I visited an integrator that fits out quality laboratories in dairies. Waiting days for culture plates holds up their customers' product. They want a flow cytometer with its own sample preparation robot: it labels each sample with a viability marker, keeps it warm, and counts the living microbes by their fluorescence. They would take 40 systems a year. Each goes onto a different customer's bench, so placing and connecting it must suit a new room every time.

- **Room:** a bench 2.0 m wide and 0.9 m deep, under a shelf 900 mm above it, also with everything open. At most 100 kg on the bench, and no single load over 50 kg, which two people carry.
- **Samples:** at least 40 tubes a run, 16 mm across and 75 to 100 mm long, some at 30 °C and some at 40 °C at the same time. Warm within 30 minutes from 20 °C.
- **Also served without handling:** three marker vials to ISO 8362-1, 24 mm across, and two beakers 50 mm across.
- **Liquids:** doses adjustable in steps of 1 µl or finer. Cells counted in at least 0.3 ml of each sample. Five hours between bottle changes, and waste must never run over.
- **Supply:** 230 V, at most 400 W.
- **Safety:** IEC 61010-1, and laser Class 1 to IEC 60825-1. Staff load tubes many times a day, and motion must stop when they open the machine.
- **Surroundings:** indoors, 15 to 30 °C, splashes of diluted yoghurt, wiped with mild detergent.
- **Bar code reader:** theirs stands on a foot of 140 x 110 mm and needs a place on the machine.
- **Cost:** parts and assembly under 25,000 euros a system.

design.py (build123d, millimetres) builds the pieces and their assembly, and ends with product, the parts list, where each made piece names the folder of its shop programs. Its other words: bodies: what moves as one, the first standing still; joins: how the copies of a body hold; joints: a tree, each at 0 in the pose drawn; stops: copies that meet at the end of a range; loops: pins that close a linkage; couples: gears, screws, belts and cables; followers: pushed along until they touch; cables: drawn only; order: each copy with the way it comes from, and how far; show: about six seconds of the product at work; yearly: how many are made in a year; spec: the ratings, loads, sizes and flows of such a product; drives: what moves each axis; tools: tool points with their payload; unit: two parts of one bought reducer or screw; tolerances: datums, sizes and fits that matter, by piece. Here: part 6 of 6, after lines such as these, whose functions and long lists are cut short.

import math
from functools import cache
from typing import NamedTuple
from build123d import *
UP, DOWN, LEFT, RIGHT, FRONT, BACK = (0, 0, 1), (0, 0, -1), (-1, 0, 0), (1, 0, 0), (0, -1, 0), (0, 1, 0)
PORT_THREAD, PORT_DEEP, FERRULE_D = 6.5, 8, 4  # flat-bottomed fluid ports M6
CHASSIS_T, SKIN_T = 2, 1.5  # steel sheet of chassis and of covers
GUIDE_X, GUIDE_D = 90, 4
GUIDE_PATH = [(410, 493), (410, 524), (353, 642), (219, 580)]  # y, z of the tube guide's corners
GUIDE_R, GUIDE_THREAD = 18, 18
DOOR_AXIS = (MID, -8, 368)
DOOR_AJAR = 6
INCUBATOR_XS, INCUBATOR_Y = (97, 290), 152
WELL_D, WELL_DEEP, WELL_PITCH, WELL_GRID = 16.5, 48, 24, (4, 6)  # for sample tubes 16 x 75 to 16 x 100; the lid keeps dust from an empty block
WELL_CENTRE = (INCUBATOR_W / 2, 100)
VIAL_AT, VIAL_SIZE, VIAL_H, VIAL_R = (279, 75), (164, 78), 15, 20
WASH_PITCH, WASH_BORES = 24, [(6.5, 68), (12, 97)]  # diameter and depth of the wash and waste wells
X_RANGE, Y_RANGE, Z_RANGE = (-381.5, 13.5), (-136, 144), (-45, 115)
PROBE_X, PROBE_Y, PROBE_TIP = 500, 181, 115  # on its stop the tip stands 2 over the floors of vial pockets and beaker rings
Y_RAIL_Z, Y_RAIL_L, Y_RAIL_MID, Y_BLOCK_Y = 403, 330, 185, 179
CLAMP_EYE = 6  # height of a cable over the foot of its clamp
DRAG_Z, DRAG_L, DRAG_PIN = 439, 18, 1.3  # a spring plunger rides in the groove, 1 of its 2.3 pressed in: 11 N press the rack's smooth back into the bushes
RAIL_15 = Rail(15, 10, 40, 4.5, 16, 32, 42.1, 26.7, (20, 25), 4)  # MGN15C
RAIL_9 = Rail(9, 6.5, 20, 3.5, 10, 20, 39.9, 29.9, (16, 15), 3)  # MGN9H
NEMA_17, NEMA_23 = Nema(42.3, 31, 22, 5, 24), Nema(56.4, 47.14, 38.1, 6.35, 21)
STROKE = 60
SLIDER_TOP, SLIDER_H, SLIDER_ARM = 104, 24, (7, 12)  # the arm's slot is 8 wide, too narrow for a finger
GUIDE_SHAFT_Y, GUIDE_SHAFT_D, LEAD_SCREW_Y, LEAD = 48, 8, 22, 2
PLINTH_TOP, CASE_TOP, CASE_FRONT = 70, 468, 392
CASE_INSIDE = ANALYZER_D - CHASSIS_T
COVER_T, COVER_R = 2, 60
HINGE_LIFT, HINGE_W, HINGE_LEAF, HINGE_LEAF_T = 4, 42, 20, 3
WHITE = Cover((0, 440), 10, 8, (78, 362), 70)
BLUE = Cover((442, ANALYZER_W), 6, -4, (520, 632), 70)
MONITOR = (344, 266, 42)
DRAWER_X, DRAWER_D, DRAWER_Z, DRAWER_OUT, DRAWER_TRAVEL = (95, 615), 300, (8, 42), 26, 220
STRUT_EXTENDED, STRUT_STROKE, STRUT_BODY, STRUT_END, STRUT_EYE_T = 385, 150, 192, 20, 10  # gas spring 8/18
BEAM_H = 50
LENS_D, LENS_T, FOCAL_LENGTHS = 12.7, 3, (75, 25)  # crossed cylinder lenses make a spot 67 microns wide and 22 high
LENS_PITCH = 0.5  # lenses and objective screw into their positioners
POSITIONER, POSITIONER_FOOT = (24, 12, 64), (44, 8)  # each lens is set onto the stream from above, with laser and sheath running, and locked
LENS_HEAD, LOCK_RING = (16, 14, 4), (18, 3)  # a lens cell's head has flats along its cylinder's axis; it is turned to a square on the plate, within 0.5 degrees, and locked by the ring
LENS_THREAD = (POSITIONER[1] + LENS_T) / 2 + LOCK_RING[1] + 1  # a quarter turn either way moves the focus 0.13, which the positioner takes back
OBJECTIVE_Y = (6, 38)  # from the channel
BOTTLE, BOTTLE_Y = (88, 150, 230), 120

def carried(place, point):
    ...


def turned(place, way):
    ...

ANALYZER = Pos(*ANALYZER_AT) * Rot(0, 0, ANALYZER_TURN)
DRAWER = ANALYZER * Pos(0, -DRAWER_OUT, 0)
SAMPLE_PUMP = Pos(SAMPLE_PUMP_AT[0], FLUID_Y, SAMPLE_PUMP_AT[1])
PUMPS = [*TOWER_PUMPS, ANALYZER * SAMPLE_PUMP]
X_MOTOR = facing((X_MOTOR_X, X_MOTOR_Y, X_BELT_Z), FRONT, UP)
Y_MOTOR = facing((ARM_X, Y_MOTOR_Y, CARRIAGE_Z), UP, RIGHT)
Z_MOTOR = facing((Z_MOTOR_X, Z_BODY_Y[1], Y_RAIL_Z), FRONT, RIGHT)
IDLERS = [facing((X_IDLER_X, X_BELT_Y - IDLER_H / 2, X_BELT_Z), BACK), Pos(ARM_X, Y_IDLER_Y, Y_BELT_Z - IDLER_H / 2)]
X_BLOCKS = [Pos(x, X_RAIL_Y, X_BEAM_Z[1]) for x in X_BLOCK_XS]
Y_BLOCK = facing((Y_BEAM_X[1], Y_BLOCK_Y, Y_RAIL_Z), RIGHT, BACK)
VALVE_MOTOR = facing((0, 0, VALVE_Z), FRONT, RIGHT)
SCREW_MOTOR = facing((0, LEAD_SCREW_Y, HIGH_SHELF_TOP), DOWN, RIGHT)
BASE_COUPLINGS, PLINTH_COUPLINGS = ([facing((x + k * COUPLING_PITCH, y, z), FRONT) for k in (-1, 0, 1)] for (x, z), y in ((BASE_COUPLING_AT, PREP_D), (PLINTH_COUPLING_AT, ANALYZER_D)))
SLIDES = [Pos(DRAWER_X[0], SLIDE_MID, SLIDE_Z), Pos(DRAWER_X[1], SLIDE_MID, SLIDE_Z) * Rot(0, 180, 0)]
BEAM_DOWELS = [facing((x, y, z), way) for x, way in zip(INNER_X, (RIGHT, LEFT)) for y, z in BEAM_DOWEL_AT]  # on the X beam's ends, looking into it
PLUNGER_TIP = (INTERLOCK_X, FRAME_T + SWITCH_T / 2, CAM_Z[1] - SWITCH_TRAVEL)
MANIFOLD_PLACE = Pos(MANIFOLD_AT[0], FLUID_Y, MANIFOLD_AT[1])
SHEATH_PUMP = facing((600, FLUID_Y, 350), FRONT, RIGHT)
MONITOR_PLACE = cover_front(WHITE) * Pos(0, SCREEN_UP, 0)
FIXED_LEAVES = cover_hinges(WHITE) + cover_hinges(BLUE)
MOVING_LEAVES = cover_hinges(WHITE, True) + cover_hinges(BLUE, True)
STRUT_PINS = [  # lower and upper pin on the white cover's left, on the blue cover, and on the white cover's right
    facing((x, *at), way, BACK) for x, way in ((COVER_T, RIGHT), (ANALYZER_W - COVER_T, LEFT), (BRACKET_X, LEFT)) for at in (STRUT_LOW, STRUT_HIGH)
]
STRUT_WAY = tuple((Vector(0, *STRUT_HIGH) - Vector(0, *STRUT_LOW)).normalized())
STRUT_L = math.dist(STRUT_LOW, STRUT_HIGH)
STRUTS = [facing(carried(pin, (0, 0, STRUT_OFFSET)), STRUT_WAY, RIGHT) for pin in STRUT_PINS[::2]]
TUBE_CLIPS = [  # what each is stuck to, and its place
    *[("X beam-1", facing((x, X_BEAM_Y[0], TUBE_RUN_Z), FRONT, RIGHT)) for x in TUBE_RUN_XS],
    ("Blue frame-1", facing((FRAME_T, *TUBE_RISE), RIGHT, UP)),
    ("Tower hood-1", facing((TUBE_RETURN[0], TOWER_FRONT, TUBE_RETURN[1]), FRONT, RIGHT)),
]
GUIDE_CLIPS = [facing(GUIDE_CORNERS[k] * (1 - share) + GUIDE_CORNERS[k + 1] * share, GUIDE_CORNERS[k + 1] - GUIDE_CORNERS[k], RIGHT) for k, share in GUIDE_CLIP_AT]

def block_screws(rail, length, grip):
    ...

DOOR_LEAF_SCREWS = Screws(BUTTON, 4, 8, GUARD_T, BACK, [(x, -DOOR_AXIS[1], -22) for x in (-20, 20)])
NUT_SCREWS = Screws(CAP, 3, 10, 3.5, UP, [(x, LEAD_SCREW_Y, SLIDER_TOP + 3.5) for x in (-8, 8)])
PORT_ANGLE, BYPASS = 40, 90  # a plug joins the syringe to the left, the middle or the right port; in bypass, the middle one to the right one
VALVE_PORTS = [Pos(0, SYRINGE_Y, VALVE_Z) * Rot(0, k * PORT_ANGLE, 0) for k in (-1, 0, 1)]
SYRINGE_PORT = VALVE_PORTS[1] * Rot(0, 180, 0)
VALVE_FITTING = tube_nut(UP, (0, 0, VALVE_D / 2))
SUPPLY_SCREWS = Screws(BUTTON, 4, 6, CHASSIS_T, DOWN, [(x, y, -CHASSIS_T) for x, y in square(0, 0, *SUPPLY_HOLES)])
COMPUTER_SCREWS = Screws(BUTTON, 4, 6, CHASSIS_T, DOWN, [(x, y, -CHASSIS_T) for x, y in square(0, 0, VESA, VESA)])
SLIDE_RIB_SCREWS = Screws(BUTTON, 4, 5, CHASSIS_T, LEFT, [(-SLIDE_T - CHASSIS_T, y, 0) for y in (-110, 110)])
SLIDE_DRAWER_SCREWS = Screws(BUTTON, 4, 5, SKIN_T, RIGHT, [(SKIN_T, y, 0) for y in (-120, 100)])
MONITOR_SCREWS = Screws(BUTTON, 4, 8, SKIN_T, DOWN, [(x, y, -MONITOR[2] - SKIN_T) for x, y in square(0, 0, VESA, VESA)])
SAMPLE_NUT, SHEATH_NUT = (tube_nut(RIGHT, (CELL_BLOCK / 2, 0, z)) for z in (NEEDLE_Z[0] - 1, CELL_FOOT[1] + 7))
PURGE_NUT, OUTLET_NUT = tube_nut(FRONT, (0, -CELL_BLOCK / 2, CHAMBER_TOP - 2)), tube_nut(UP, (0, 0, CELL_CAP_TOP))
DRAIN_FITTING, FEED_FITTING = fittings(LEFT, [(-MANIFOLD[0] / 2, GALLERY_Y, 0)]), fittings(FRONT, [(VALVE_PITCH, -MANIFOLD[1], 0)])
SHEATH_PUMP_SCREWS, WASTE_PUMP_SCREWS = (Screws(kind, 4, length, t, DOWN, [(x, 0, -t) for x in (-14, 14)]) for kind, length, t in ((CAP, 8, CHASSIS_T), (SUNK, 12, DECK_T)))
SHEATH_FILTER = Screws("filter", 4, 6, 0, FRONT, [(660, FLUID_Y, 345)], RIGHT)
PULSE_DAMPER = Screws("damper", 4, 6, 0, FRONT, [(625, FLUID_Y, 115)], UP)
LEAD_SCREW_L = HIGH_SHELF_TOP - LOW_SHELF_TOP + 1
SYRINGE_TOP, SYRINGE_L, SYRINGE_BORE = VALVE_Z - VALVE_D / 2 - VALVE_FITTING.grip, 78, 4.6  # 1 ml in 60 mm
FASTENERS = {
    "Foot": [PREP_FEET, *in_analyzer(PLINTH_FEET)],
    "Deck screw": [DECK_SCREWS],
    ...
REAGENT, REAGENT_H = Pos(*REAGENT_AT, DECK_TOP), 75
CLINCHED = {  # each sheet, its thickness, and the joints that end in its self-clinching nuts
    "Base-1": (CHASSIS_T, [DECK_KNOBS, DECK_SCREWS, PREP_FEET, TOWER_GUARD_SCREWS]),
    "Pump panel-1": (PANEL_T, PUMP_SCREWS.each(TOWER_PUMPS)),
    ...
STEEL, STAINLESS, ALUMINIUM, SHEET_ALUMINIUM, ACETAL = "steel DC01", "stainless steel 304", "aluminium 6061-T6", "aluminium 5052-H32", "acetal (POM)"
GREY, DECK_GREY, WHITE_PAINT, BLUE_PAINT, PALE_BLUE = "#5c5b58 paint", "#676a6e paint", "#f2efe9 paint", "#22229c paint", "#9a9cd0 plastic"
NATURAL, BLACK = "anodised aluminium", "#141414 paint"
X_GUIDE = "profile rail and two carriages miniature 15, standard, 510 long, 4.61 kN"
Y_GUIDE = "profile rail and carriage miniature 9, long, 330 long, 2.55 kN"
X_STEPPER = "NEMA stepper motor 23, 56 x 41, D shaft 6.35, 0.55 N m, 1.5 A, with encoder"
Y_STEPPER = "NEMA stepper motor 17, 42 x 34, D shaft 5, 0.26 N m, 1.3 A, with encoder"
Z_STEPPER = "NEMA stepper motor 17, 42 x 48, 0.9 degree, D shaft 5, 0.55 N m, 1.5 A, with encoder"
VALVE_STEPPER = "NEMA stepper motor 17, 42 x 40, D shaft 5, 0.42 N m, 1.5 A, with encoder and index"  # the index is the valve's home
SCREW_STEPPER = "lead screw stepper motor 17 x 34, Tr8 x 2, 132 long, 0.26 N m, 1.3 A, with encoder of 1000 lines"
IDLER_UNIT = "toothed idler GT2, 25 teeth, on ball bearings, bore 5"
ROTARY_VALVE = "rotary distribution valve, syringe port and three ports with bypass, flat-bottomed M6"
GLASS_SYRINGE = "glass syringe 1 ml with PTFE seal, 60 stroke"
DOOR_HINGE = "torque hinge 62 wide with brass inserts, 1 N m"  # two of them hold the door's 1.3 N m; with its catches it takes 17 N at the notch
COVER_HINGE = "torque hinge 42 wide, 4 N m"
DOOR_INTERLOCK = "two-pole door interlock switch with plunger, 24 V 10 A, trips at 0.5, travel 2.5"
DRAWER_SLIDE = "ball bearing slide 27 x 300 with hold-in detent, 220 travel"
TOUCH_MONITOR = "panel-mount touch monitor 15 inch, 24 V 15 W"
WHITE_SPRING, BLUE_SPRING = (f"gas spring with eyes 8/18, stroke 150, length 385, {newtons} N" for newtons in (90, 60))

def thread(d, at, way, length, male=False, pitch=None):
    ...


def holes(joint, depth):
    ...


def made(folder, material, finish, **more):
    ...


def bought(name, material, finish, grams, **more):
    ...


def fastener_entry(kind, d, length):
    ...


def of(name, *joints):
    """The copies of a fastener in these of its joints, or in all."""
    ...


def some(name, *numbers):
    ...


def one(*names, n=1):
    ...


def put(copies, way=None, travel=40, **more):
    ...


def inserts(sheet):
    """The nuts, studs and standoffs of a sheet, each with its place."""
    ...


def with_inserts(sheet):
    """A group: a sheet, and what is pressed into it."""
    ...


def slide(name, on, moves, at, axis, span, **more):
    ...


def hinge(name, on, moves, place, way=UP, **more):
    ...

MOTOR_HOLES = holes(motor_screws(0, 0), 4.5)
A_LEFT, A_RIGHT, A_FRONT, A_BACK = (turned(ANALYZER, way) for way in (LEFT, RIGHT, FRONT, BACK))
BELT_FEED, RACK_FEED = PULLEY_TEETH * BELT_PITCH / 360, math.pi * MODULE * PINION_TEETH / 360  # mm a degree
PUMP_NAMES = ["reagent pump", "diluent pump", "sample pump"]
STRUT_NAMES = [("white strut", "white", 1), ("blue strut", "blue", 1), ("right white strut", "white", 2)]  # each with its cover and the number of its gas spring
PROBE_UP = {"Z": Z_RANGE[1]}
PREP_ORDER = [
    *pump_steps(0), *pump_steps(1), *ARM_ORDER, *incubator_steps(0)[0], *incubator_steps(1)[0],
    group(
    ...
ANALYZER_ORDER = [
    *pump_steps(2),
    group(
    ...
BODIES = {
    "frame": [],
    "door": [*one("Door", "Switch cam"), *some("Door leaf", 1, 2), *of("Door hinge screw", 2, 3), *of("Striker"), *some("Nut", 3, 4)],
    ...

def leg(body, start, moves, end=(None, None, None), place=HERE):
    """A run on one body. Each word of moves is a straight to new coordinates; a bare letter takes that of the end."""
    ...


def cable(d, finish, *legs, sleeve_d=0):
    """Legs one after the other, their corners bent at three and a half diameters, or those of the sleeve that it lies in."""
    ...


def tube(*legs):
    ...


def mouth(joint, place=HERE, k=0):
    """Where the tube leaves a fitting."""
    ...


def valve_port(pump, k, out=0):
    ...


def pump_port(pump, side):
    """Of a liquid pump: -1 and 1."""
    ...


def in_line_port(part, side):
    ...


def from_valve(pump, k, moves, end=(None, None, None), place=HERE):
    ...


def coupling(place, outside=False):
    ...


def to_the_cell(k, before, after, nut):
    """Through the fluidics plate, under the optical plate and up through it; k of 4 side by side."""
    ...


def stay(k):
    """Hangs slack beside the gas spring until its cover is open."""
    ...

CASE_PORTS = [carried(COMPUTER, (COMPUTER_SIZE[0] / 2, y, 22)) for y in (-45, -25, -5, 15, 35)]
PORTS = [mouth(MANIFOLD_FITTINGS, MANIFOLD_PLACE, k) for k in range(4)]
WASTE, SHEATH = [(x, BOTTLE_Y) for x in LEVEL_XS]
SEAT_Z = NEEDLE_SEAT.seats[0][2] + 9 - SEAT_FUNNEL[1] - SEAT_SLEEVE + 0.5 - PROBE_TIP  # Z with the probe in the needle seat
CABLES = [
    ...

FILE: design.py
    cable(
        6, "black rubber", leg("frame", CASE_PORTS[4], f"x262 x290,y{CASE_INSIDE - CLAMP_EYE} x350 y420 z350", place=ANALYZER),
        leg("white cover", (242, -28, -120), f"z{-HINGE_LIFT - COVER_T - CLAMP_EYE} y-262 z-60", place=ANALYZER * MOVING_LEAVES[0]),
        leg("white cover", (320, 123, 395), "z y", carried(MONITOR_PLACE, (100, 100, -MONITOR[2])), ANALYZER),
    ),
    *[stay(k) for k in range(len(STRUTS))],
    # The keyboard's lead is coiled between its clamps, and stretches with the drawer
    cable(3, "black rubber", leg("drawer", (200, 152, DRAWER_Z[0] + SKIN_T + CLAMP_EYE), "y215 z52 y300", place=DRAWER), leg("frame", (470, 330, PLINTH_TOP - CHASSIS_T - CLAMP_EYE), "y380 x400 y425 z x300 y x", CASE_PORTS[1], ANALYZER)),
    tube(leg("frame", coupling(PLINTH_COUPLINGS[2]), "y462 x567,y445 y425 z143 y216 z345 x y z", (SHEATH[0] - 1.5, SHEATH[1], PLINTH_TOP + 3), ANALYZER)),
    tube(leg("frame", coupling(PLINTH_COUPLINGS[1]), "y425 z139 y210 z340 x y z", (WASTE[0] - 1.5, WASTE[1], 290), ANALYZER)),
    tube(from_valve(SAMPLE_PUMP, 0, "x462 y245 z143 x552 y425 z y445 x,y462 y", coupling(PLINTH_COUPLINGS[0]), ANALYZER)),
    tube(leg("frame", (SHEATH[0] + 1.5, SHEATH[1], PLINTH_TOP + 3), "z340 y235 z305 x,y z", pump_port(SHEATH_PUMP, 1), ANALYZER)),
    tube(leg("frame", pump_port(SHEATH_PUMP, -1), "z308 y245 x z288 y z", in_line_port(SHEATH_FILTER, -1), ANALYZER)),
    tube(leg("frame", in_line_port(SHEATH_FILTER, 1), "z402 x680 y250 z y x", in_line_port(PULSE_DAMPER, -1), ANALYZER)),
    tube(leg("frame", in_line_port(PULSE_DAMPER, 1), "x580 y236 z x y", mouth(FEED_FITTING, MANIFOLD_PLACE), ANALYZER)),
    tube(leg("frame", mouth(DRAIN_FITTING, MANIFOLD_PLACE), "x540 y203 z348 x,y z", (WASTE[0] + 1.5, WASTE[1], 290), ANALYZER)),
    tube(leg("frame", PORTS[3], "z178 y228 x z375 y z", valve_port(SAMPLE_PUMP, 1), ANALYZER)),
    tube(leg("frame", PORTS[0], *to_the_cell(0, "z162 x556", "z196 x,y z", OUTLET_NUT))),
    tube(leg("frame", PORTS[1], *to_the_cell(1, "z157 x563.5", "z y98 x y", PURGE_NUT))),
    tube(leg("frame", PORTS[2], *to_the_cell(2, "z152 x571", "z x340 y x", SHEATH_NUT))),
    tube(from_valve(SAMPLE_PUMP, 2, *to_the_cell(3, "x547 z152", "z x340 y x", SAMPLE_NUT))),
]

product = {
    "name": "Flow cytometer with sample preparation robot",
    "yearly": 40,
    "pieces": {
        "Base": made("base", STEEL, GREY),
        "Deck": made("deck", ALUMINIUM, DECK_GREY),
        "Left upright": made("left_upright", ALUMINIUM, NATURAL),
        "Right upright": made("right_upright", ALUMINIUM, NATURAL),
        "Pump panel": made("pump_panel", ALUMINIUM, BLACK),
        "Bay cover": made("bay_cover", STEEL, WHITE_PAINT),
        "Sill": made("sill", STAINLESS, "stainless steel"),
        "Left side cover": made("left_side_cover", STEEL, WHITE_PAINT),
        "Right side cover": made("right_side_cover", STEEL, WHITE_PAINT),
        "Tower hood": made("tower_hood", STEEL, WHITE_PAINT),
        "Tower lid": made("tower_lid", "ABS", "#f4f2ee plastic"),
        "Rear panel": made("rear_panel", STEEL, WHITE_PAINT),
        "Tube guide": made("tube_guide", "stainless spring steel 301", "stainless steel", threads=[thread(4, (GUIDE_X, *GUIDE_PATH[0]), UP, GUIDE_THREAD, male=True)]),
        "Blue frame": made("blue_frame", "mild steel S235", BLUE_PAINT),
        "Upper guard": made("upper_guard", "acrylic", "clear"),
        "Guard roof": made("guard_roof", "acrylic", "clear"),
        "Corner guard": made("corner_guard", "acrylic", "clear"),
        "Guard clip": made("guard_clip", ACETAL, PALE_BLUE),
        "Guard block": made("guard_block", ACETAL, "black plastic"),
        "Door": made("door", "acrylic", "clear"),
        "Switch cam": made("switch_cam", "acrylic", "clear"),
        "Incubator chassis": made("incubator_chassis", STAINLESS, "stainless steel"),
        "Incubator block": made("incubator_block", ALUMINIUM, NATURAL),
        "Incubator hood": made("incubator_hood", "ABS", "#3d3a3a plastic"),
        "Incubator lid": made("incubator_lid", SHEET_ALUMINIUM, "#55514e paint"),
        "Vial holder": made("vial_holder", ALUMINIUM, BLACK),
        "Vial plate": made("vial_plate", STAINLESS, "stainless steel"),
        "Beaker ring": made("beaker_ring", ACETAL, "black plastic"),
        "Wash station": made("wash_station", ACETAL, "black plastic"),
        "X beam": made("x_beam", ALUMINIUM, NATURAL),
        "Loop shelf": made("loop_shelf", ALUMINIUM, NATURAL),
        "X motor plate": made("x_motor_plate", ALUMINIUM, NATURAL),
        "Tensioner": made("tensioner", ALUMINIUM, NATURAL),
        "X carriage": made("x_carriage", ALUMINIUM, BLACK),
        "Belt jaw": made("belt_jaw", ALUMINIUM, NATURAL),
        "X belt pad": made("x_belt_pad", ALUMINIUM, NATURAL),
        "Y belt pad": made("y_belt_pad", ALUMINIUM, NATURAL),
        "Y beam": made("y_beam", ALUMINIUM, NATURAL),
        "Stop plate": made("stop_plate", ALUMINIUM, NATURAL),
        "Stop block": made("stop_block", ALUMINIUM, NATURAL),
        "Arm cover": made("arm_cover", SHEET_ALUMINIUM, "#55514e paint"),
        "Z housing": made("z_housing", ALUMINIUM, NATURAL),
        "Rack": made("rack", STAINLESS, "stainless steel"),
        "Pinion": made("pinion", "brass C360", "brass"),
        "Stop collar": made("stop_collar", ALUMINIUM, NATURAL),
        "Probe holder": made("probe_holder", ACETAL, "#d8c890 plastic"),
        "Probe": made("probe", "stainless steel 316", "stainless steel"),
        "Home flag": made("home_flag", STAINLESS, "stainless steel"),
        "Pump plate": made("pump_plate", ALUMINIUM, BLACK),
        "Bearing shelf": made("bearing_shelf", ALUMINIUM, NATURAL),
        "Motor shelf": made("motor_shelf", ALUMINIUM, NATURAL),
        "Slider": made("slider", ALUMINIUM, NATURAL),
        "Plinth": made("plinth", STEEL, GREY),
        "Drawer rib": made("drawer_rib", STEEL, GREY),
        "Drawer": made("drawer", STEEL, GREY),
        "Drawer face": made("drawer_face", "mild steel S235", GREY),
        "Rear case": made("rear_case", STEEL, GREY),
        "Case rib": made("case_rib", "mild steel S235", GREY),
        "Mains guard": made("mains_guard", SHEET_ALUMINIUM, "aluminium"),
        "White skin": made("white_skin", SHEET_ALUMINIUM, WHITE_PAINT),
        "White left cheek": made("white_left_cheek", SHEET_ALUMINIUM, WHITE_PAINT),
        "White right cheek": made("white_right_cheek", SHEET_ALUMINIUM, WHITE_PAINT),
        "White rib": made("white_rib", "aluminium 6063-T6", WHITE_PAINT),
        "Finger scoop": made("finger_scoop", "PA12", WHITE_PAINT),
        "Blue skin": made("blue_skin", SHEET_ALUMINIUM, BLUE_PAINT),
        "Blue left cheek": made("blue_left_cheek", SHEET_ALUMINIUM, BLUE_PAINT),
        "Blue right cheek": made("blue_right_cheek", SHEET_ALUMINIUM, BLUE_PAINT),
        "Blue rib": made("blue_rib", "aluminium 6063-T6", BLUE_PAINT),
        "Level window": made("level_window", "acrylic", "#5a4c38 plastic"),
        "Monitor strap": made("monitor_strap", STEEL, "zinc steel"),
        "Strut pin": made("strut_pin", "stainless steel 303", "stainless steel"),
        "Optical plate": made("optical_plate", ALUMINIUM, BLACK),
        "Optics lid": made("optics_lid", SHEET_ALUMINIUM, BLACK),
        "Injector foot": made("injector_foot", "stainless steel 316", "stainless steel"),
        "Sheath cone": made("sheath_cone", "stainless steel 316", "stainless steel"),
        "Waste cap": made("waste_cap", "stainless steel 316", "stainless steel"),
        "Detector block": made("detector_block", ALUMINIUM, BLACK),
        "Detector cover": made("detector_cover", SHEET_ALUMINIUM, BLACK),
        "Fluidics plate": made("fluidics_plate", STEEL, GREY),
        "Manifold": made("manifold", "acrylic", "clear"),
        "Motion board": made("motion_board", "FR4", "green plastic"),
        "Load board": made("load_board", "FR4", "green plastic"),
        "Detector board": made("detector_board", "FR4", "green plastic"),
        "Level board": made("level_board", "FR4", "green plastic"),
        "Tower mains guard": made("tower_mains_guard", SHEET_ALUMINIUM, "aluminium"),
        "Strut bracket": made("strut_bracket", STEEL, GREY),
        "X rail": bought(X_GUIDE, "bearing steel", "ground steel", 540),
        "X block": bought(X_GUIDE, "bearing steel", "ground steel", 59, threads=holes(block_screws(RAIL_15, 0, 0), RAIL_15.deep)),
        "Y rail": bought(Y_GUIDE, "bearing steel", "ground steel", 125),
        "Y block": bought(Y_GUIDE, "bearing steel", "ground steel", 26, threads=holes(block_screws(RAIL_9, 0, 0), RAIL_9.deep)),
        "Dowel pin": bought("hardened dowel pin ISO 8734 6 m6 x 20", "bearing steel", "ground steel", 4.4),
        "Beam dowel": bought("hardened dowel pin ISO 8734 6 m6 x 16", "bearing steel", "ground steel", 3.5),
        "X motor": bought(X_STEPPER, "laminated steel", "black paint", 460),
        "X motor shaft": bought(X_STEPPER, "stainless steel 303", "ground steel", 12),
        "Y motor": bought(Y_STEPPER, "laminated steel", "black paint", 230, threads=MOTOR_HOLES),
        "Y motor shaft": bought(Y_STEPPER, "stainless steel 303", "ground steel", 7),
        "Z motor": bought(Z_STEPPER, "laminated steel", "black paint", 370, threads=MOTOR_HOLES),
        "Z motor shaft": bought(Z_STEPPER, "stainless steel 303", "ground steel", 7),
        "X pulley": bought("timing pulley GT2, 25 teeth, 6 mm belt, bore 6.35", "aluminium 6061", "aluminium", 8, threads=[thread(3, (NEMA_23.shaft / 2, 0, 3.5), RIGHT, 5.3)]),
        "Y pulley": bought("timing pulley GT2, 25 teeth, 6 mm belt, bore 5", "aluminium 6061", "aluminium", 8, threads=[thread(3, (NEMA_17.shaft / 2, 0, 3.5), RIGHT, 6)]),
        "Idler": bought(IDLER_UNIT, "aluminium 6061", "aluminium", 3),
        "Idler hub": bought(IDLER_UNIT, "bearing steel", "ground steel", 5),
        "Idler post": bought("spacer sleeve 10 x 5.3 x 9", "aluminium 6061", "aluminium", 1.4),
        "X belt": bought("timing belt GT2, 6 wide, cut to 1028", "rubber", "black rubber", 8),
        "Y belt": bought("timing belt GT2, 6 wide, cut to 978", "rubber", "black rubber", 7),
        "Rack bush": bought("plain bush 10 x 12 x 10, of solid bearing polymer, bore E10 once pressed into H7", "acetal (POM)", "#d8c890 plastic", 0.5),
        "Spring plunger": bought("spring plunger M5 x 18, acetal pin, socket, 5 to 18 N", "stainless steel 303", "stainless steel", 1.9, threads=[thread(5, (0, 0, 0), DOWN, DRAG_L, male=True)]),
        "Probe tag": bought("ring terminal M6", "brass", "tin", 0.42),
        "Home sensor": bought("reflective optical sensor 5 V, 21 x 10 x 5", "PC", "black plastic", 2),
        "Light barrier": bought("slotted optical sensor 5 V, 5 mm gap", "PC", "black plastic", 3),
        "Board spacer": bought("nylon spacer sleeve 6 x 3.2 x 3", "PA6", "white plastic", 0.1),
        "Pump motor": bought(SCREW_STEPPER, "laminated steel", "black paint", 230, threads=MOTOR_HOLES),
        "Lead screw": bought(SCREW_STEPPER, "stainless steel 304", "rolled steel", 52, threads=[thread(8, (0, 0, 3), UP, LEAD_SCREW_L - 3, male=True, pitch=LEAD)]),
        "Lead nut": bought(SCREW_STEPPER, "brass", "brass", 14, threads=[thread(8, (0, LEAD_SCREW_Y, SLIDER_TOP + NUT_SCREWS.grip), DOWN, 15, pitch=LEAD)]),
        "Guide shaft": bought("hardened and ground shaft 8 h6 x 132", "hardened shaft steel", "ground steel", 52),
        "Ball bush": bought("linear ball bush 8 x 15 x 24", "bearing steel", "ground steel", 13),
        "Bearing outer ring": {"bought": "BEARING 625"},
        "Bearing inner ring": {"bought": "BEARING 625"},
        "Valve motor": bought(VALVE_STEPPER, "laminated steel", "black paint", 290, threads=MOTOR_HOLES),
        "Valve motor shaft": bought(VALVE_STEPPER, "stainless steel 303", "ground steel", 7),
        "Valve": bought(ROTARY_VALVE, "PTFE", "#b9ae98 plastic", 50, threads=[h for port in (*VALVE_PORTS, SYRINGE_PORT) for h in holes(VALVE_FITTING.at(port), PORT_THREAD)]),
        "Valve plug": bought(ROTARY_VALVE, "PTFE", "white plastic", 8),
        "Syringe": bought(GLASS_SYRINGE, "glass", "#b8b4a8 plastic", 12, threads=[thread(6, (0, 0, SYRINGE_TOP), UP, 6, male=True)]),
        "Plunger": bought(GLASS_SYRINGE, "stainless steel 316", "stainless steel", 13, threads=[thread(3, (0, 0, SLIDER_TOP), UP, 6)]),
        "Door hinge": bought(DOOR_HINGE, "acetal (POM)", "#9a9cd0 plastic", 20),
        "Door leaf": bought(DOOR_HINGE, "acetal (POM)", "#9a9cd0 plastic", 14, threads=holes(DOOR_LEAF_SCREWS, 5)),
        "Door catch": bought("magnetic catch 22 x 10, tapped M4, 5 N", "steel", "stainless steel", 22, threads=[thread(4, (0, 0, 0), UP, 7.5)]),
        "Door switch": bought(DOOR_INTERLOCK, "PA6-GF30", "black plastic", 18),
        "Switch plunger": bought(DOOR_INTERLOCK, "acetal (POM)", "black plastic", 0.2),
        "Lid switch": bought("reed switch 24 V 0.5 A, closes within 8 of its magnet", "PA6-GF30", "black plastic", 12),
        "Lid magnet": bought("actuating magnet 30 x 12 x 6", "ferrite", "black plastic", 9),
        "Lid knob": bought("self-adhesive knob 16 x 10", "ABS", "#b8b4ac plastic", 0.7),
        "Stuck clamp": bought("self-adhesive cable clamp for 3 to 7", "PA6", "black plastic", 0.5),
        "Tube eye": bought("tube eye for a 4 mm rod", "PA6", "dark grey plastic", 1.5),
        "Tube clip": bought("self-adhesive clip that grips 2 mm tube", "PA6", "white plastic", 0.3),
        "Guide clip": bought("twin clip for a 4 mm rod and 2 mm tube", "PA6", "light grey plastic", 0.15),
        "Blanking plug": bought("snap-in blanking plug for a hole of 16 in 1.5 mm sheet", "PA6", "#f4f2ee plastic", 2),
        "Status lamp": bought("LED pilot lamp 16 mm, 24 V 0.3 W, snap-in", "PC", "#35552a plastic", 6),
        "Tube union": bought("snap-in bulkhead union for 2 mm tube, 8 mm hole", "PP", "#c9c4b4 plastic", 1),
        "Quick coupling": bought("snap-in bulkhead quick coupling with shut-off valves, for 2 mm tube, 8 mm hole", "acetal (POM)", "white plastic", 1.5),
        "Heater mat": bought("self-adhesive silicone heater mat 24 V 30 W", "silicone", "#b5502c rubber", 14),
        "Block spacer": bought("nylon spacer sleeve 10 x 4.3 x 14.5", "PA6", "white plastic", 1),
        "Temperature display": bought("snap-in LED temperature display 24 V 0.5 W", "PC", "#7a3526 plastic", 6),
        "Reagent bottle": bought("reagent bottle 100 ml, neck GL28", "HDPE", "#4a4034 plastic", 17, threads=[thread(28, (0, 0, REAGENT_H + 2), UP, 10, male=True, pitch=3)]),
        "Reagent cap": bought("vented bottle cap GL28 with tube port", "PP", "#3f8fa0 plastic", 5, threads=[thread(28, (0, 0, 2), UP, 10, pitch=3)]),
        "Reader stand": bought("stand for a bar code reader", "ABS", "#6c6c76 plastic", 320),
        "Bar code reader": bought("bar code reader, USB 5 V 1 W", "ABS", "#6c6c76 plastic", 150),
        "Power supply": bought("enclosed power supply 100-240 V to 24 V 8.8 A 200 W, 215 x 115 x 30", "aluminium 5052", "aluminium", 660, threads=holes(SUPPLY_SCREWS, 5.5)),
        "Tower mains inlet": bought("IEC C14 inlet with switch, fuse and filter, 10 A, snap-in 1.5", "PA6 V0", "black plastic", 70),
        "Case mains inlet": bought("IEC C14 inlet with switch, fuse and filter, 10 A, snap-in 2", "PA6 V0", "black plastic", 70),
        "Tower data socket": bought("keyed circular data socket 16, snap-in 1.5", "PA6", "black plastic", 8),
        "Case data socket": bought("keyed circular data socket 16, snap-in 2", "PA6", "black plastic", 8),
        "Earth stud": {"bought": "STUD M4x12"},
        "Strut stud": {"bought": "STUD M5x8"},
        "Toothed washer": bought("toothed lock washer DIN 6797 M4", "spring steel", "zinc steel", 0.14),
        "Earth tag": bought("ring terminal M4", "brass", "tin", 0.33),
        "Earth nut": {"bought": "ISO4032 M4"},
        "Fan": bought("fan 80 x 25, 24 V 2 W", "PBT-GF30", "black plastic", 80),
        "Fan guard": bought("filter guard for an 80 mm fan", "ABS", "black plastic", 18),
        "Computer": bought("fanless computer with storage, digitizer and three analogue outputs, fused, 24 V 30 W", "aluminium 6063", "dark grey paint", 1300, threads=holes(COMPUTER_SCREWS, 6)),
        "Power button": bought("push button 19 mm, 24 V 2 A, snap-in", "stainless steel 304", "stainless steel", 18),
        "Pilot lamp": bought("LED pilot lamp 6 mm, 24 V, snap-in", "PC", "white plastic", 1),
        "Slide rail": bought(DRAWER_SLIDE, "steel", "zinc steel", 170, threads=holes(SLIDE_RIB_SCREWS, 3)),
        "Slide runner": bought(DRAWER_SLIDE, "steel", "zinc steel", 110, threads=holes(SLIDE_DRAWER_SCREWS, 5)),
        "Keyboard": bought("sealed keyboard, USB 5 V", "ABS", "#85827f plastic", 750),
        "Monitor": bought(TOUCH_MONITOR, "aluminium 5052", "#c3c8c0 paint", 2500, threads=holes(MONITOR_SCREWS, 8)),
        "Screen glass": bought(TOUCH_MONITOR, "glass", "#23211d plastic", 430),
        "Bezel seal": bought(TOUCH_MONITOR, "rubber EPDM", "#4a4a48 rubber", 2.3),
        "Cover hinge": bought(COVER_HINGE, "zinc", "black paint", 24),
        "Cover leaf": bought(COVER_HINGE, "zinc", "black paint", 18),
        "White gas spring": bought(WHITE_SPRING, "steel", "black paint", 133),
        "White gas spring rod": bought(WHITE_SPRING, "steel", "chrome", 95),
        "Blue gas spring": bought(BLUE_SPRING, "steel", "black paint", 133),
        "Blue gas spring rod": bought(BLUE_SPRING, "steel", "chrome", 95),
        "Stay eye": bought("eye of a wire stay with a screw link, 2 thick, 380 between eyes, 2 kN", "stainless steel 304", "stainless steel", 3),
        "Strap pad": bought("self-adhesive soft foam strip 14 x 3, cut to 124", "foam", "black rubber", 0.5),
        "Laser": bought("solid-state laser 488 nm 20 mW with driver, heat sink and fan, 24 V 25 W", "aluminium 6061", "#2c4a8a paint", 900),
        "Lens positioner": bought("lockable XYZ lens positioner, +-1 by screws of 0.25 a turn on top, lens thread 12.7", "aluminium 6061", "black paint", 50, threads=[thread(LENS_D, (0, -POSITIONER[1] / 2, BEAM_H), BACK, POSITIONER[1], pitch=LENS_PITCH)]),
        "Lens": bought("cylinder lens in a threaded cell 12.7 with flats along its axis, focal length 75 or 25", "aluminium 6061", "black paint", 3.5, threads=[thread(LENS_D, (0, 0, 0), UP, LENS_THREAD, male=True, pitch=LENS_PITCH)]),
        "Lens lock ring": bought("knurled lock ring 12.7 x 0.5, 18 across", "aluminium 6061", "black paint", 1, threads=[thread(LENS_D, (0, 0, 0), UP, LOCK_RING[1], pitch=LENS_PITCH)]),
        "Objective": bought("collection objective NA 0.6, 10 x, corrected for 5 of quartz, thread 12.7", "aluminium 6061", "black paint", 11, threads=[thread(LENS_D, (0, 0, OBJECTIVE_Y[1] - OBJECTIVE_Y[0]), DOWN, POSITIONER[1], male=True, pitch=LENS_PITCH)]),
        "Field stop": bought("field stop with pinhole 1 and collimating lens, in a tube 14 x 30", "aluminium 6061", "black paint", 8),
        "Flow cell": bought("quartz flow cell 10 x 10 x 24, channel 0.2 with conical mouths", "glass", "clear", 5),
        "Cell seal": bought("ORING 2x1", "rubber FKM", "black rubber", 0.013),
        "Chamber seal": bought("ORING 9x1", "rubber FKM", "black rubber", 0.045),
        "Cell spacer": bought("stainless spacer sleeve 6 x 3.2 x 22", "stainless steel 304", "stainless steel", 3.5),
        "Needle": bought("sample injection needle 1.6 x 23, bore 0.25, tapered", "stainless steel 316", "stainless steel", 0.32),
        "Dichroic cube": bought("dichroic beam splitter cube 20, edge at 510 or 560 nm", "glass", "clear", 20),
        "Bandpass filter": bought("bandpass filter 25 x 4: 488/10 with attenuator OD 2, 530/30 or 585/42 nm", "glass", "#3f9a5c plastic", 5),
        "Photomultiplier": bought("photomultiplier module with its own high voltage, 5 V 0.2 W", "aluminium 6061", "black paint", 60),
        "Liquid pump": bought("self-priming diaphragm liquid pump, speed by PWM, to 30 ml a minute, relief at 1 bar, ports for 2 mm tube, 24 V 6 W", "PP", "white plastic", 70, threads=holes(SHEATH_PUMP_SCREWS, 9)),
        "Solenoid valve": bought("manifold-mount diaphragm solenoid valve with FKM seat, orifice 1.2, 2 bar, 24 V 2 W, normally shut", "PPS-GF40", "black plastic", 40),
        "Valve seal": bought("ORING 3x1", "rubber FKM", "black rubber", 0.018),
        "Drip tray": bought("laboratory tray 200 x 200 x 25", "PP", "white plastic", 105),
        "Fluid bottle": bought("bottle 2.5 l, neck GL45", "HDPE", "#e8e4d8 plastic", 185, threads=[thread(45, (0, 0, BOTTLE[2] + 2), UP, 10, male=True, pitch=4)]),
        "Bottle cap": bought("vented bottle cap GL45 with tube port", "PP", "blue plastic", 12, threads=[thread(45, (0, 0, 2), UP, 10, pitch=4)]),
        "Float switch cap": bought("vented waste cap GL45 with tube port, free-turning core and reed float switch, opens when full, 24 V 0.5 A", "PP", "blue plastic", 24, threads=[thread(45, (0, 0, 2), UP, 10, pitch=4)]),
        "Wide grommet": bought("open grommet for a hole of 36 in 2 mm sheet", "rubber", "black rubber", 1.7),
        "Grommet": bought("open grommet for a hole of 16 in 2 mm sheet", "rubber", "black rubber", 0.7),
        "Panel grommet": bought("open grommet for a hole of 12 in 3 mm sheet", "rubber", "black rubber", 0.6),
        "Deck grommet": bought("open grommet for a hole of 12 in a wall of 6.5", "rubber", "black rubber", 0.8),
        "Nut": {"bought": "ISO4032 M4"},
        "Clinch nut M3": {"bought": "CLINCH M3"},
        "Clinch nut M4": {"bought": "CLINCH M4"},
        "Standoff": {"bought": "STANDOFF M3x10"},
        "Washer": {"bought": "ISO7089 M3"},
        "Circlip": {"bought": "DIN6799 6"},
        **{name: fastener_entry(*joints[0][:3]) for name, joints in FASTENERS.items()},  # screws on the arm, the pumps and the strut pins, and all set screws, are fitted with thread lock
        **{name: {**fastener_entry(*FASTENERS[name][0][:3]), "finish": paint} for name, paint in (("Frame screw", BLUE_PAINT), ("Side cover screw", WHITE_PAINT), ("Waste pump screw", DECK_GREY))},  # heads painted to match
    },
    # Before anodising, the uprights are stood on a surface plate and screwed to the X beam, and each dowel hole is drilled and reamed through both in one set-up.
    "tolerances": {"together": [["X beam", f"{side} upright"] for side in ("Left", "Right")]},
    "bodies": BODIES,
    "joins": [
        *[[f"{colour} {side} cheek-1", f"{colour} skin-1", "weld"] for colour in ("White", "Blue") for side in ("left", "right")],  # TIG, ground flush
        ["Drawer face-1", "Drawer-1", "weld"],
        *[[f"{colour} rib-1", f"{colour} {sheet}-1", "weld"] for colour in ("White", "Blue") for sheet in ("skin", "left cheek", "right cheek")],
        ["Case rib-1", "Rear case-1", "weld"],  # along the top, and to both side walls
        *[[f"Dowel pin-{k + 1}", f"{seat}-1", "press"] for k, seat in enumerate(("Y beam", "Y beam", "Optical plate", "Optical plate"))],
        *[[f"Beam dowel-{k + 1}", "X beam-1", "press"] for k in range(len(BEAM_DOWELS))],
        ["Finger scoop-1", "White skin-1", "glue"],
        ["Vial plate-1", "Vial holder-1", "glue"],
        ["Guard roof-1", "Upper guard-1", "glue"],  # acrylic cement
        ["Switch cam-1", "Door-1", "glue"],  # cemented with the door shut, set by a feeler under the switch
        ["Lid magnet-1", "Optics lid-1", "glue"],
        ["Lid knob-1", "Incubator lid-1", "glue"],
        *[[f"Strap pad-{n}", "Monitor strap-1", "glue"] for n in (1, 2)],
        *[[f"Stuck clamp-{k + 1}", f"{sheet}-1", "glue"] for k, sheet in enumerate(("White skin", "White skin", "Rear case", "Plinth", "Drawer"))],
        ["Tube eye-1", "Tube guide-1", "glue"],
        *[[f"Tube clip-{k + 1}", on, "glue"] for k, (on, _) in enumerate(TUBE_CLIPS)],
        *[[f"Guide clip-{k + 1}", "Tube guide-1", "snap"] for k in range(len(GUIDE_CLIPS))],
        *[[f"Blanking plug-{k + 1}", f"{side} side cover-1", "snap"] for k, side in enumerate(("Left", "Right"))],
        ["Status lamp-1", "Base-1", "snap"],
        ["Probe-1", "Probe nut-1", "crimp"],  # a ferrule grips the probe, and lets it go when the nut is undone
        *[[part, "Monitor-1", "glue"] for part in one("Screen glass", "Bezel seal")],  # as sold
        *[[f"Level window-{n}", "Blue skin-1", "glue"] for n in (1, 2)],
        *[[f"Heater mat-{n}", f"Incubator block-{n}", "glue"] for n in (1, 2)],
        ["Needle-1", "Injector foot-1", "glue"],
        ["Field stop-1", "Detector block-1", "glue"],
        *[[f"Dichroic cube-{n}", "Detector block-1", "glue"] for n in (1, 2)],
        *[[f"Rack bush-{n}", "Z housing-1", "press"] for n in (1, 2)],
        *[[copy, sheet, "press"] for sheet in CLINCHED for copy in inserts(sheet)],  # the sheet flows into a groove of the shank
        *[[f"{a}-{n}", f"{b}-{n}", "glue"] for a, b in (("Guide shaft", "Bearing shelf"), ("Bearing inner ring", "Lead screw"), ("Bearing outer ring", "Bearing shelf")) for n in (1, 2, 3)],  # retaining compound
        *[[f"Ball bush-{k + 1}", f"Slider-{k // 2 + 1}", "glue"] for k in range(6)],
        *[[f"Valve plug-{n}", f"Valve motor shaft-{n}", "press"] for n in (1, 2, 3)],  # it slips onto the shaft, and the flat turns it
        *[[f"Temperature display-{n}", f"Incubator chassis-{n}", "snap"] for n in (1, 2)],
        *[[f"Tube union-{n}", "Sill-1", "snap"] for n in (1, 2)],
        *[[f"Quick coupling-{k + 1}", "Base-1" if k < 3 else "Plinth-1", "snap"] for k in range(6)],
        *[[f"Circlip-{n}", f"Strut pin-{n}", "snap"] for n in range(1, len(STRUT_PINS) + 1)],
        *[[part, "Rear panel-1", "snap"] for part in one("Tower mains inlet", "Tower data socket")],
        *[[part, "Rear case-1", "snap"] for part in ("Case mains inlet-1", *some("Case data socket", 1, 2))],
        *[[part, "Plinth-1", "snap"] for part in one("Power button", "Pilot lamp")],
        ["Drip tray-1", "Plinth-1", "rests"],
        *[[f"Fluid bottle-{n}", "Drip tray-1", "rests"] for n in (1, 2)],
        ["Reagent bottle-1", "Deck-1", "rests"],
        ["Incubator lid-1", "Incubator hood-1", "rests"],
        ["Keyboard-1", "Drawer-1", "rests"],
        ["Reader stand-1", "Tower lid-1", "rests"],
        ["Bar code reader-1", "Reader stand-1", "rests"],
    ],

    "joints": [
        slide("X", "frame", "arm", X_BLOCKS[0].position, RIGHT, X_RANGE, after=PROBE_UP),
        slide("Y", "arm", "Z unit", Y_BLOCK.position, BACK, Y_RANGE, after=PROBE_UP),
        slide("Z", "Z unit", "rack", (PROBE_X, PROBE_Y, Y_RAIL_Z), UP, Z_RANGE),
        hinge("X motor", "frame", "X rotor", X_MOTOR),
        hinge("Y motor", "arm", "Y rotor", Y_MOTOR),
        hinge("Z motor", "Z unit", "Z rotor", Z_MOTOR),
        hinge("X idler", "frame", "X idler", IDLERS[0], DOWN),
        hinge("Y idler", "arm", "Y idler", IDLERS[1]),
        *[slide(name, "frame", f"{name} slider", carried(place, (0, GUIDE_SHAFT_Y, SLIDER_TOP)), UP, (-STROKE, 0)) for name, place in zip(PUMP_NAMES, PUMPS)],
        *[hinge(f"{name} screw", "frame", f"{name} screw", place * SCREW_MOTOR, DOWN) for name, place in zip(PUMP_NAMES, PUMPS)],
        *[hinge(f"{name} valve", "frame", f"{name} valve", place * VALVE_MOTOR, range=(-135, 135)) for name, place in zip(PUMP_NAMES, PUMPS)],
        hinge("door", "frame", "door", Pos(DOOR_AXIS), LEFT, range=(-DOOR_AJAR, 180 - DOOR_AJAR), holds_by=one("Door hinge", "Door leaf")),
        slide("door switch", "frame", "switch plunger", PLUNGER_TIP, UP, (0, 2.5)),
        slide("drawer", "frame", "drawer", (DRAWER * SLIDES[0]).position, A_FRONT, (-DRAWER_OUT, DRAWER_TRAVEL - DRAWER_OUT)),
        # A cover opens until its wire stay is taut, 5 before its gas spring is fully out; the stay is one of the cables and not among the stops
        hinge("white cover", "frame", "white cover", ANALYZER * FIXED_LEAVES[0], LEFT, range=(0, WHITE.opens), holds_by=one("Cover hinge", "Cover leaf")),
        hinge("blue cover", "frame", "blue cover", ANALYZER * FIXED_LEAVES[2], LEFT, range=(0, BLUE.opens), holds_by=one("Cover hinge", "Cover leaf", n=3)),
        *[hinge(f"{name} foot", "frame", f"{name} rod", ANALYZER * place, RIGHT) for (name, _, _), place in zip(STRUT_NAMES, STRUTS)],
        *[
            slide(name, f"{name} rod", f"{name} tube", (ANALYZER * place).position, turned(ANALYZER, STRUT_WAY), (STRUT_EXTENDED - STRUT_STROKE - STRUT_L, STRUT_EXTENDED - STRUT_L))
            for (name, _, _), place in zip(STRUT_NAMES, STRUTS)
        ],
    ],
    "loops": [{"between": [f"{name} tube", f"{colour} cover"], "at": carried(ANALYZER * place, (0, 0, STRUT_L)), "axis": A_RIGHT} for (name, colour, _), place in zip(STRUT_NAMES, STRUTS)],
    "followers": [{"joint": "door switch", "between": one("Switch plunger", "Switch cam"), "toward": -1}],
    "stops": [
        *[{"joint": "X", "at": at, "between": ["X carriage-1", bumper]} for at, bumper in zip(X_RANGE, of("Bumper", 0, 1))],
        *[{"joint": "Y", "at": at, "between": ["Z housing-1", bumper]} for at, bumper in zip(Y_RANGE, of("Bumper", 2, 3))],
        *[{"joint": "Z", "at": at, "between": ["Z housing-1", stop]} for at, stop in zip(Z_RANGE, one("Stop collar", "Probe holder"))],
        *[{"joint": name, "at": at, "between": one("Slider", stop, n=k + 1)} for k, name in enumerate(PUMP_NAMES) for at, stop in ((-STROKE, "Bearing shelf"), (0, "Motor shelf"))],
        {"joint": "door", "at": -DOOR_AJAR, "between": one("Door", "Base")},
        {"joint": "door", "at": 180 - DOOR_AJAR, "between": one("Striker", "Door catch")},
        {"joint": "drawer", "at": -DRAWER_OUT, "between": one("Drawer face", "Plinth")},
        {"joint": "drawer", "at": DRAWER_TRAVEL - DRAWER_OUT, "between": one("Slide runner", "Slide rail")},
        *[{"joint": "white cover", "at": 0, "between": one(f"White {side} cheek", "Plinth")} for side in ("left", "right")],
        {"joint": "blue cover", "at": 0, "between": one("Blue right cheek", "Plinth")},
    ],
    "couples": [  # each belt's ends are clamped to its carriage, 50 mm a turn; a belt is listed on the body that carries its wheels
        {"follows": "X motor", "drive": "X", "ratio": -1 / BELT_FEED, "between": one("X pulley", "X belt pad"), "belt": "X belt-1"},
        {"follows": "Y motor", "drive": "Y", "ratio": 1 / BELT_FEED, "between": one("Y pulley", "Y belt pad"), "belt": "Y belt-1"},
        {"follows": "X idler", "drive": "X motor", "between": one("Idler", "X pulley"), "belt": "X belt-1"},
        {"follows": "Y idler", "drive": "Y motor", "between": ["Idler-2", "Y pulley-1"], "belt": "Y belt-1"},
        {"follows": "Z motor", "drive": "Z", "ratio": -1 / RACK_FEED, "between": one("Pinion", "Rack")},
        *[{"follows": f"{name} screw", "drive": name, "ratio": -360 / LEAD, "between": one("Lead screw", "Lead nut", n=k + 1), "unit": True} for k, name in enumerate(PUMP_NAMES)],
    ],
    # The rack's groove and teeth, the pinion and the lead screws get a film of PTFE-thickened grease, NSF H1, at assembly and every six months.
    # Without power the spring plunger's drag and the motor's detent hold the rack.
    # Rated at half of each motor's holding torque, through a pitch radius of 7.96 (belts) or 6.25 (rack); the pumps as their lead screw is sold.
    "drives": [
        {"joint": "X", "by": one("X motor", "X motor shaft"), "rated": 34, "peak": 69, "speed": 800, "brake": False},
        {"joint": "Y", "by": one("Y motor", "Y motor shaft"), "rated": 16, "peak": 32, "speed": 800, "brake": False},
        {"joint": "Z", "by": one("Z motor", "Z motor shaft"), "rated": 44, "peak": 88, "speed": 390, "brake": False},
        *[{"joint": name, "by": one("Pump motor", "Lead screw", n=k + 1), "rated": 120, "peak": 200, "speed": 20, "brake": False} for k, name in enumerate(PUMP_NAMES)],
        *[{"joint": f"{name} valve", "by": one("Valve motor", "Valve motor shaft", n=k + 1), "rated": 0.21, "peak": 0.42, "speed": 300, "brake": False} for k, name in enumerate(PUMP_NAMES)],
    ],
    "tools": [{"on": "Probe-1", "at": (PROBE_X, PROBE_Y, PROBE_TIP), "payload_kg": 0.1}],
    "cables": CABLES,
    "order": [
        *[with_inserts(sheet) for sheet in CLINCHED], *PREP_ORDER, *ANALYZER_ORDER,
        put("@preparation unit"), put("@analyzer", RIGHT, 100), put("Reader stand-1", UP), put("Bar code reader-1", UP),
    ],
    "show": [
        {"move": {"door": -DOOR_AJAR}, "seconds": 0.3},
        {"move": {"Z": Z_RANGE[1]}, "seconds": 0.4},
        {"move": {"X": VIAL_AT[0] - PROBE_X, "Y": VIAL_AT[1] - PROBE_Y, "reagent pump valve": -PORT_ANGLE, "diluent pump valve": -PORT_ANGLE}, "seconds": 0.6},
        {"move": {"Z": -43}, "seconds": 0.5},
        {"move": {"reagent pump": -STROKE, "diluent pump": -STROKE}, "seconds": 0.5},
        {"move": {"Z": Z_RANGE[1], "diluent pump valve": 0}, "seconds": 0.5},
        {"move": {"X": INCUBATOR_XS[1] + WELL_CENTRE[0] + WELL_PITCH / 2 - PROBE_X, "Y": INCUBATOR_Y + WELL_CENTRE[1] + 2.5 * WELL_PITCH - PROBE_Y}, "seconds": 0.5},
        {"move": {"Z": -22}, "seconds": 0.4},
        {"move": {"reagent pump": 0}, "seconds": 0.4},
        {"move": {"reagent pump": -STROKE}, "seconds": 0.4},
        {"move": {"Z": Z_RANGE[1], "sample pump valve": PORT_ANGLE}, "seconds": 0.4},
        {"move": {"X": 0, "Y": 2 * WASH_PITCH}, "seconds": 0.4},
        {"move": {"Z": SEAT_Z}, "seconds": 0.3},
        {"move": {"reagent pump": 0, "sample pump": -STROKE}, "seconds": 0.5},
        {"move": {"Z": 70, "reagent pump valve": BYPASS, "sample pump valve": -PORT_ANGLE}, "seconds": 0.3},
        {"move": {"Y": WASH_PITCH}, "seconds": 0.2},
        {"move": {"Z": 0, "diluent pump": 0, "sample pump": 0}, "seconds": 0.6},
    ],
    "spec": {"grams": 83000, "volts": 230, "watts": 400, "hot": dict.fromkeys(some("Heater mat", 1, 2), 50)},
}
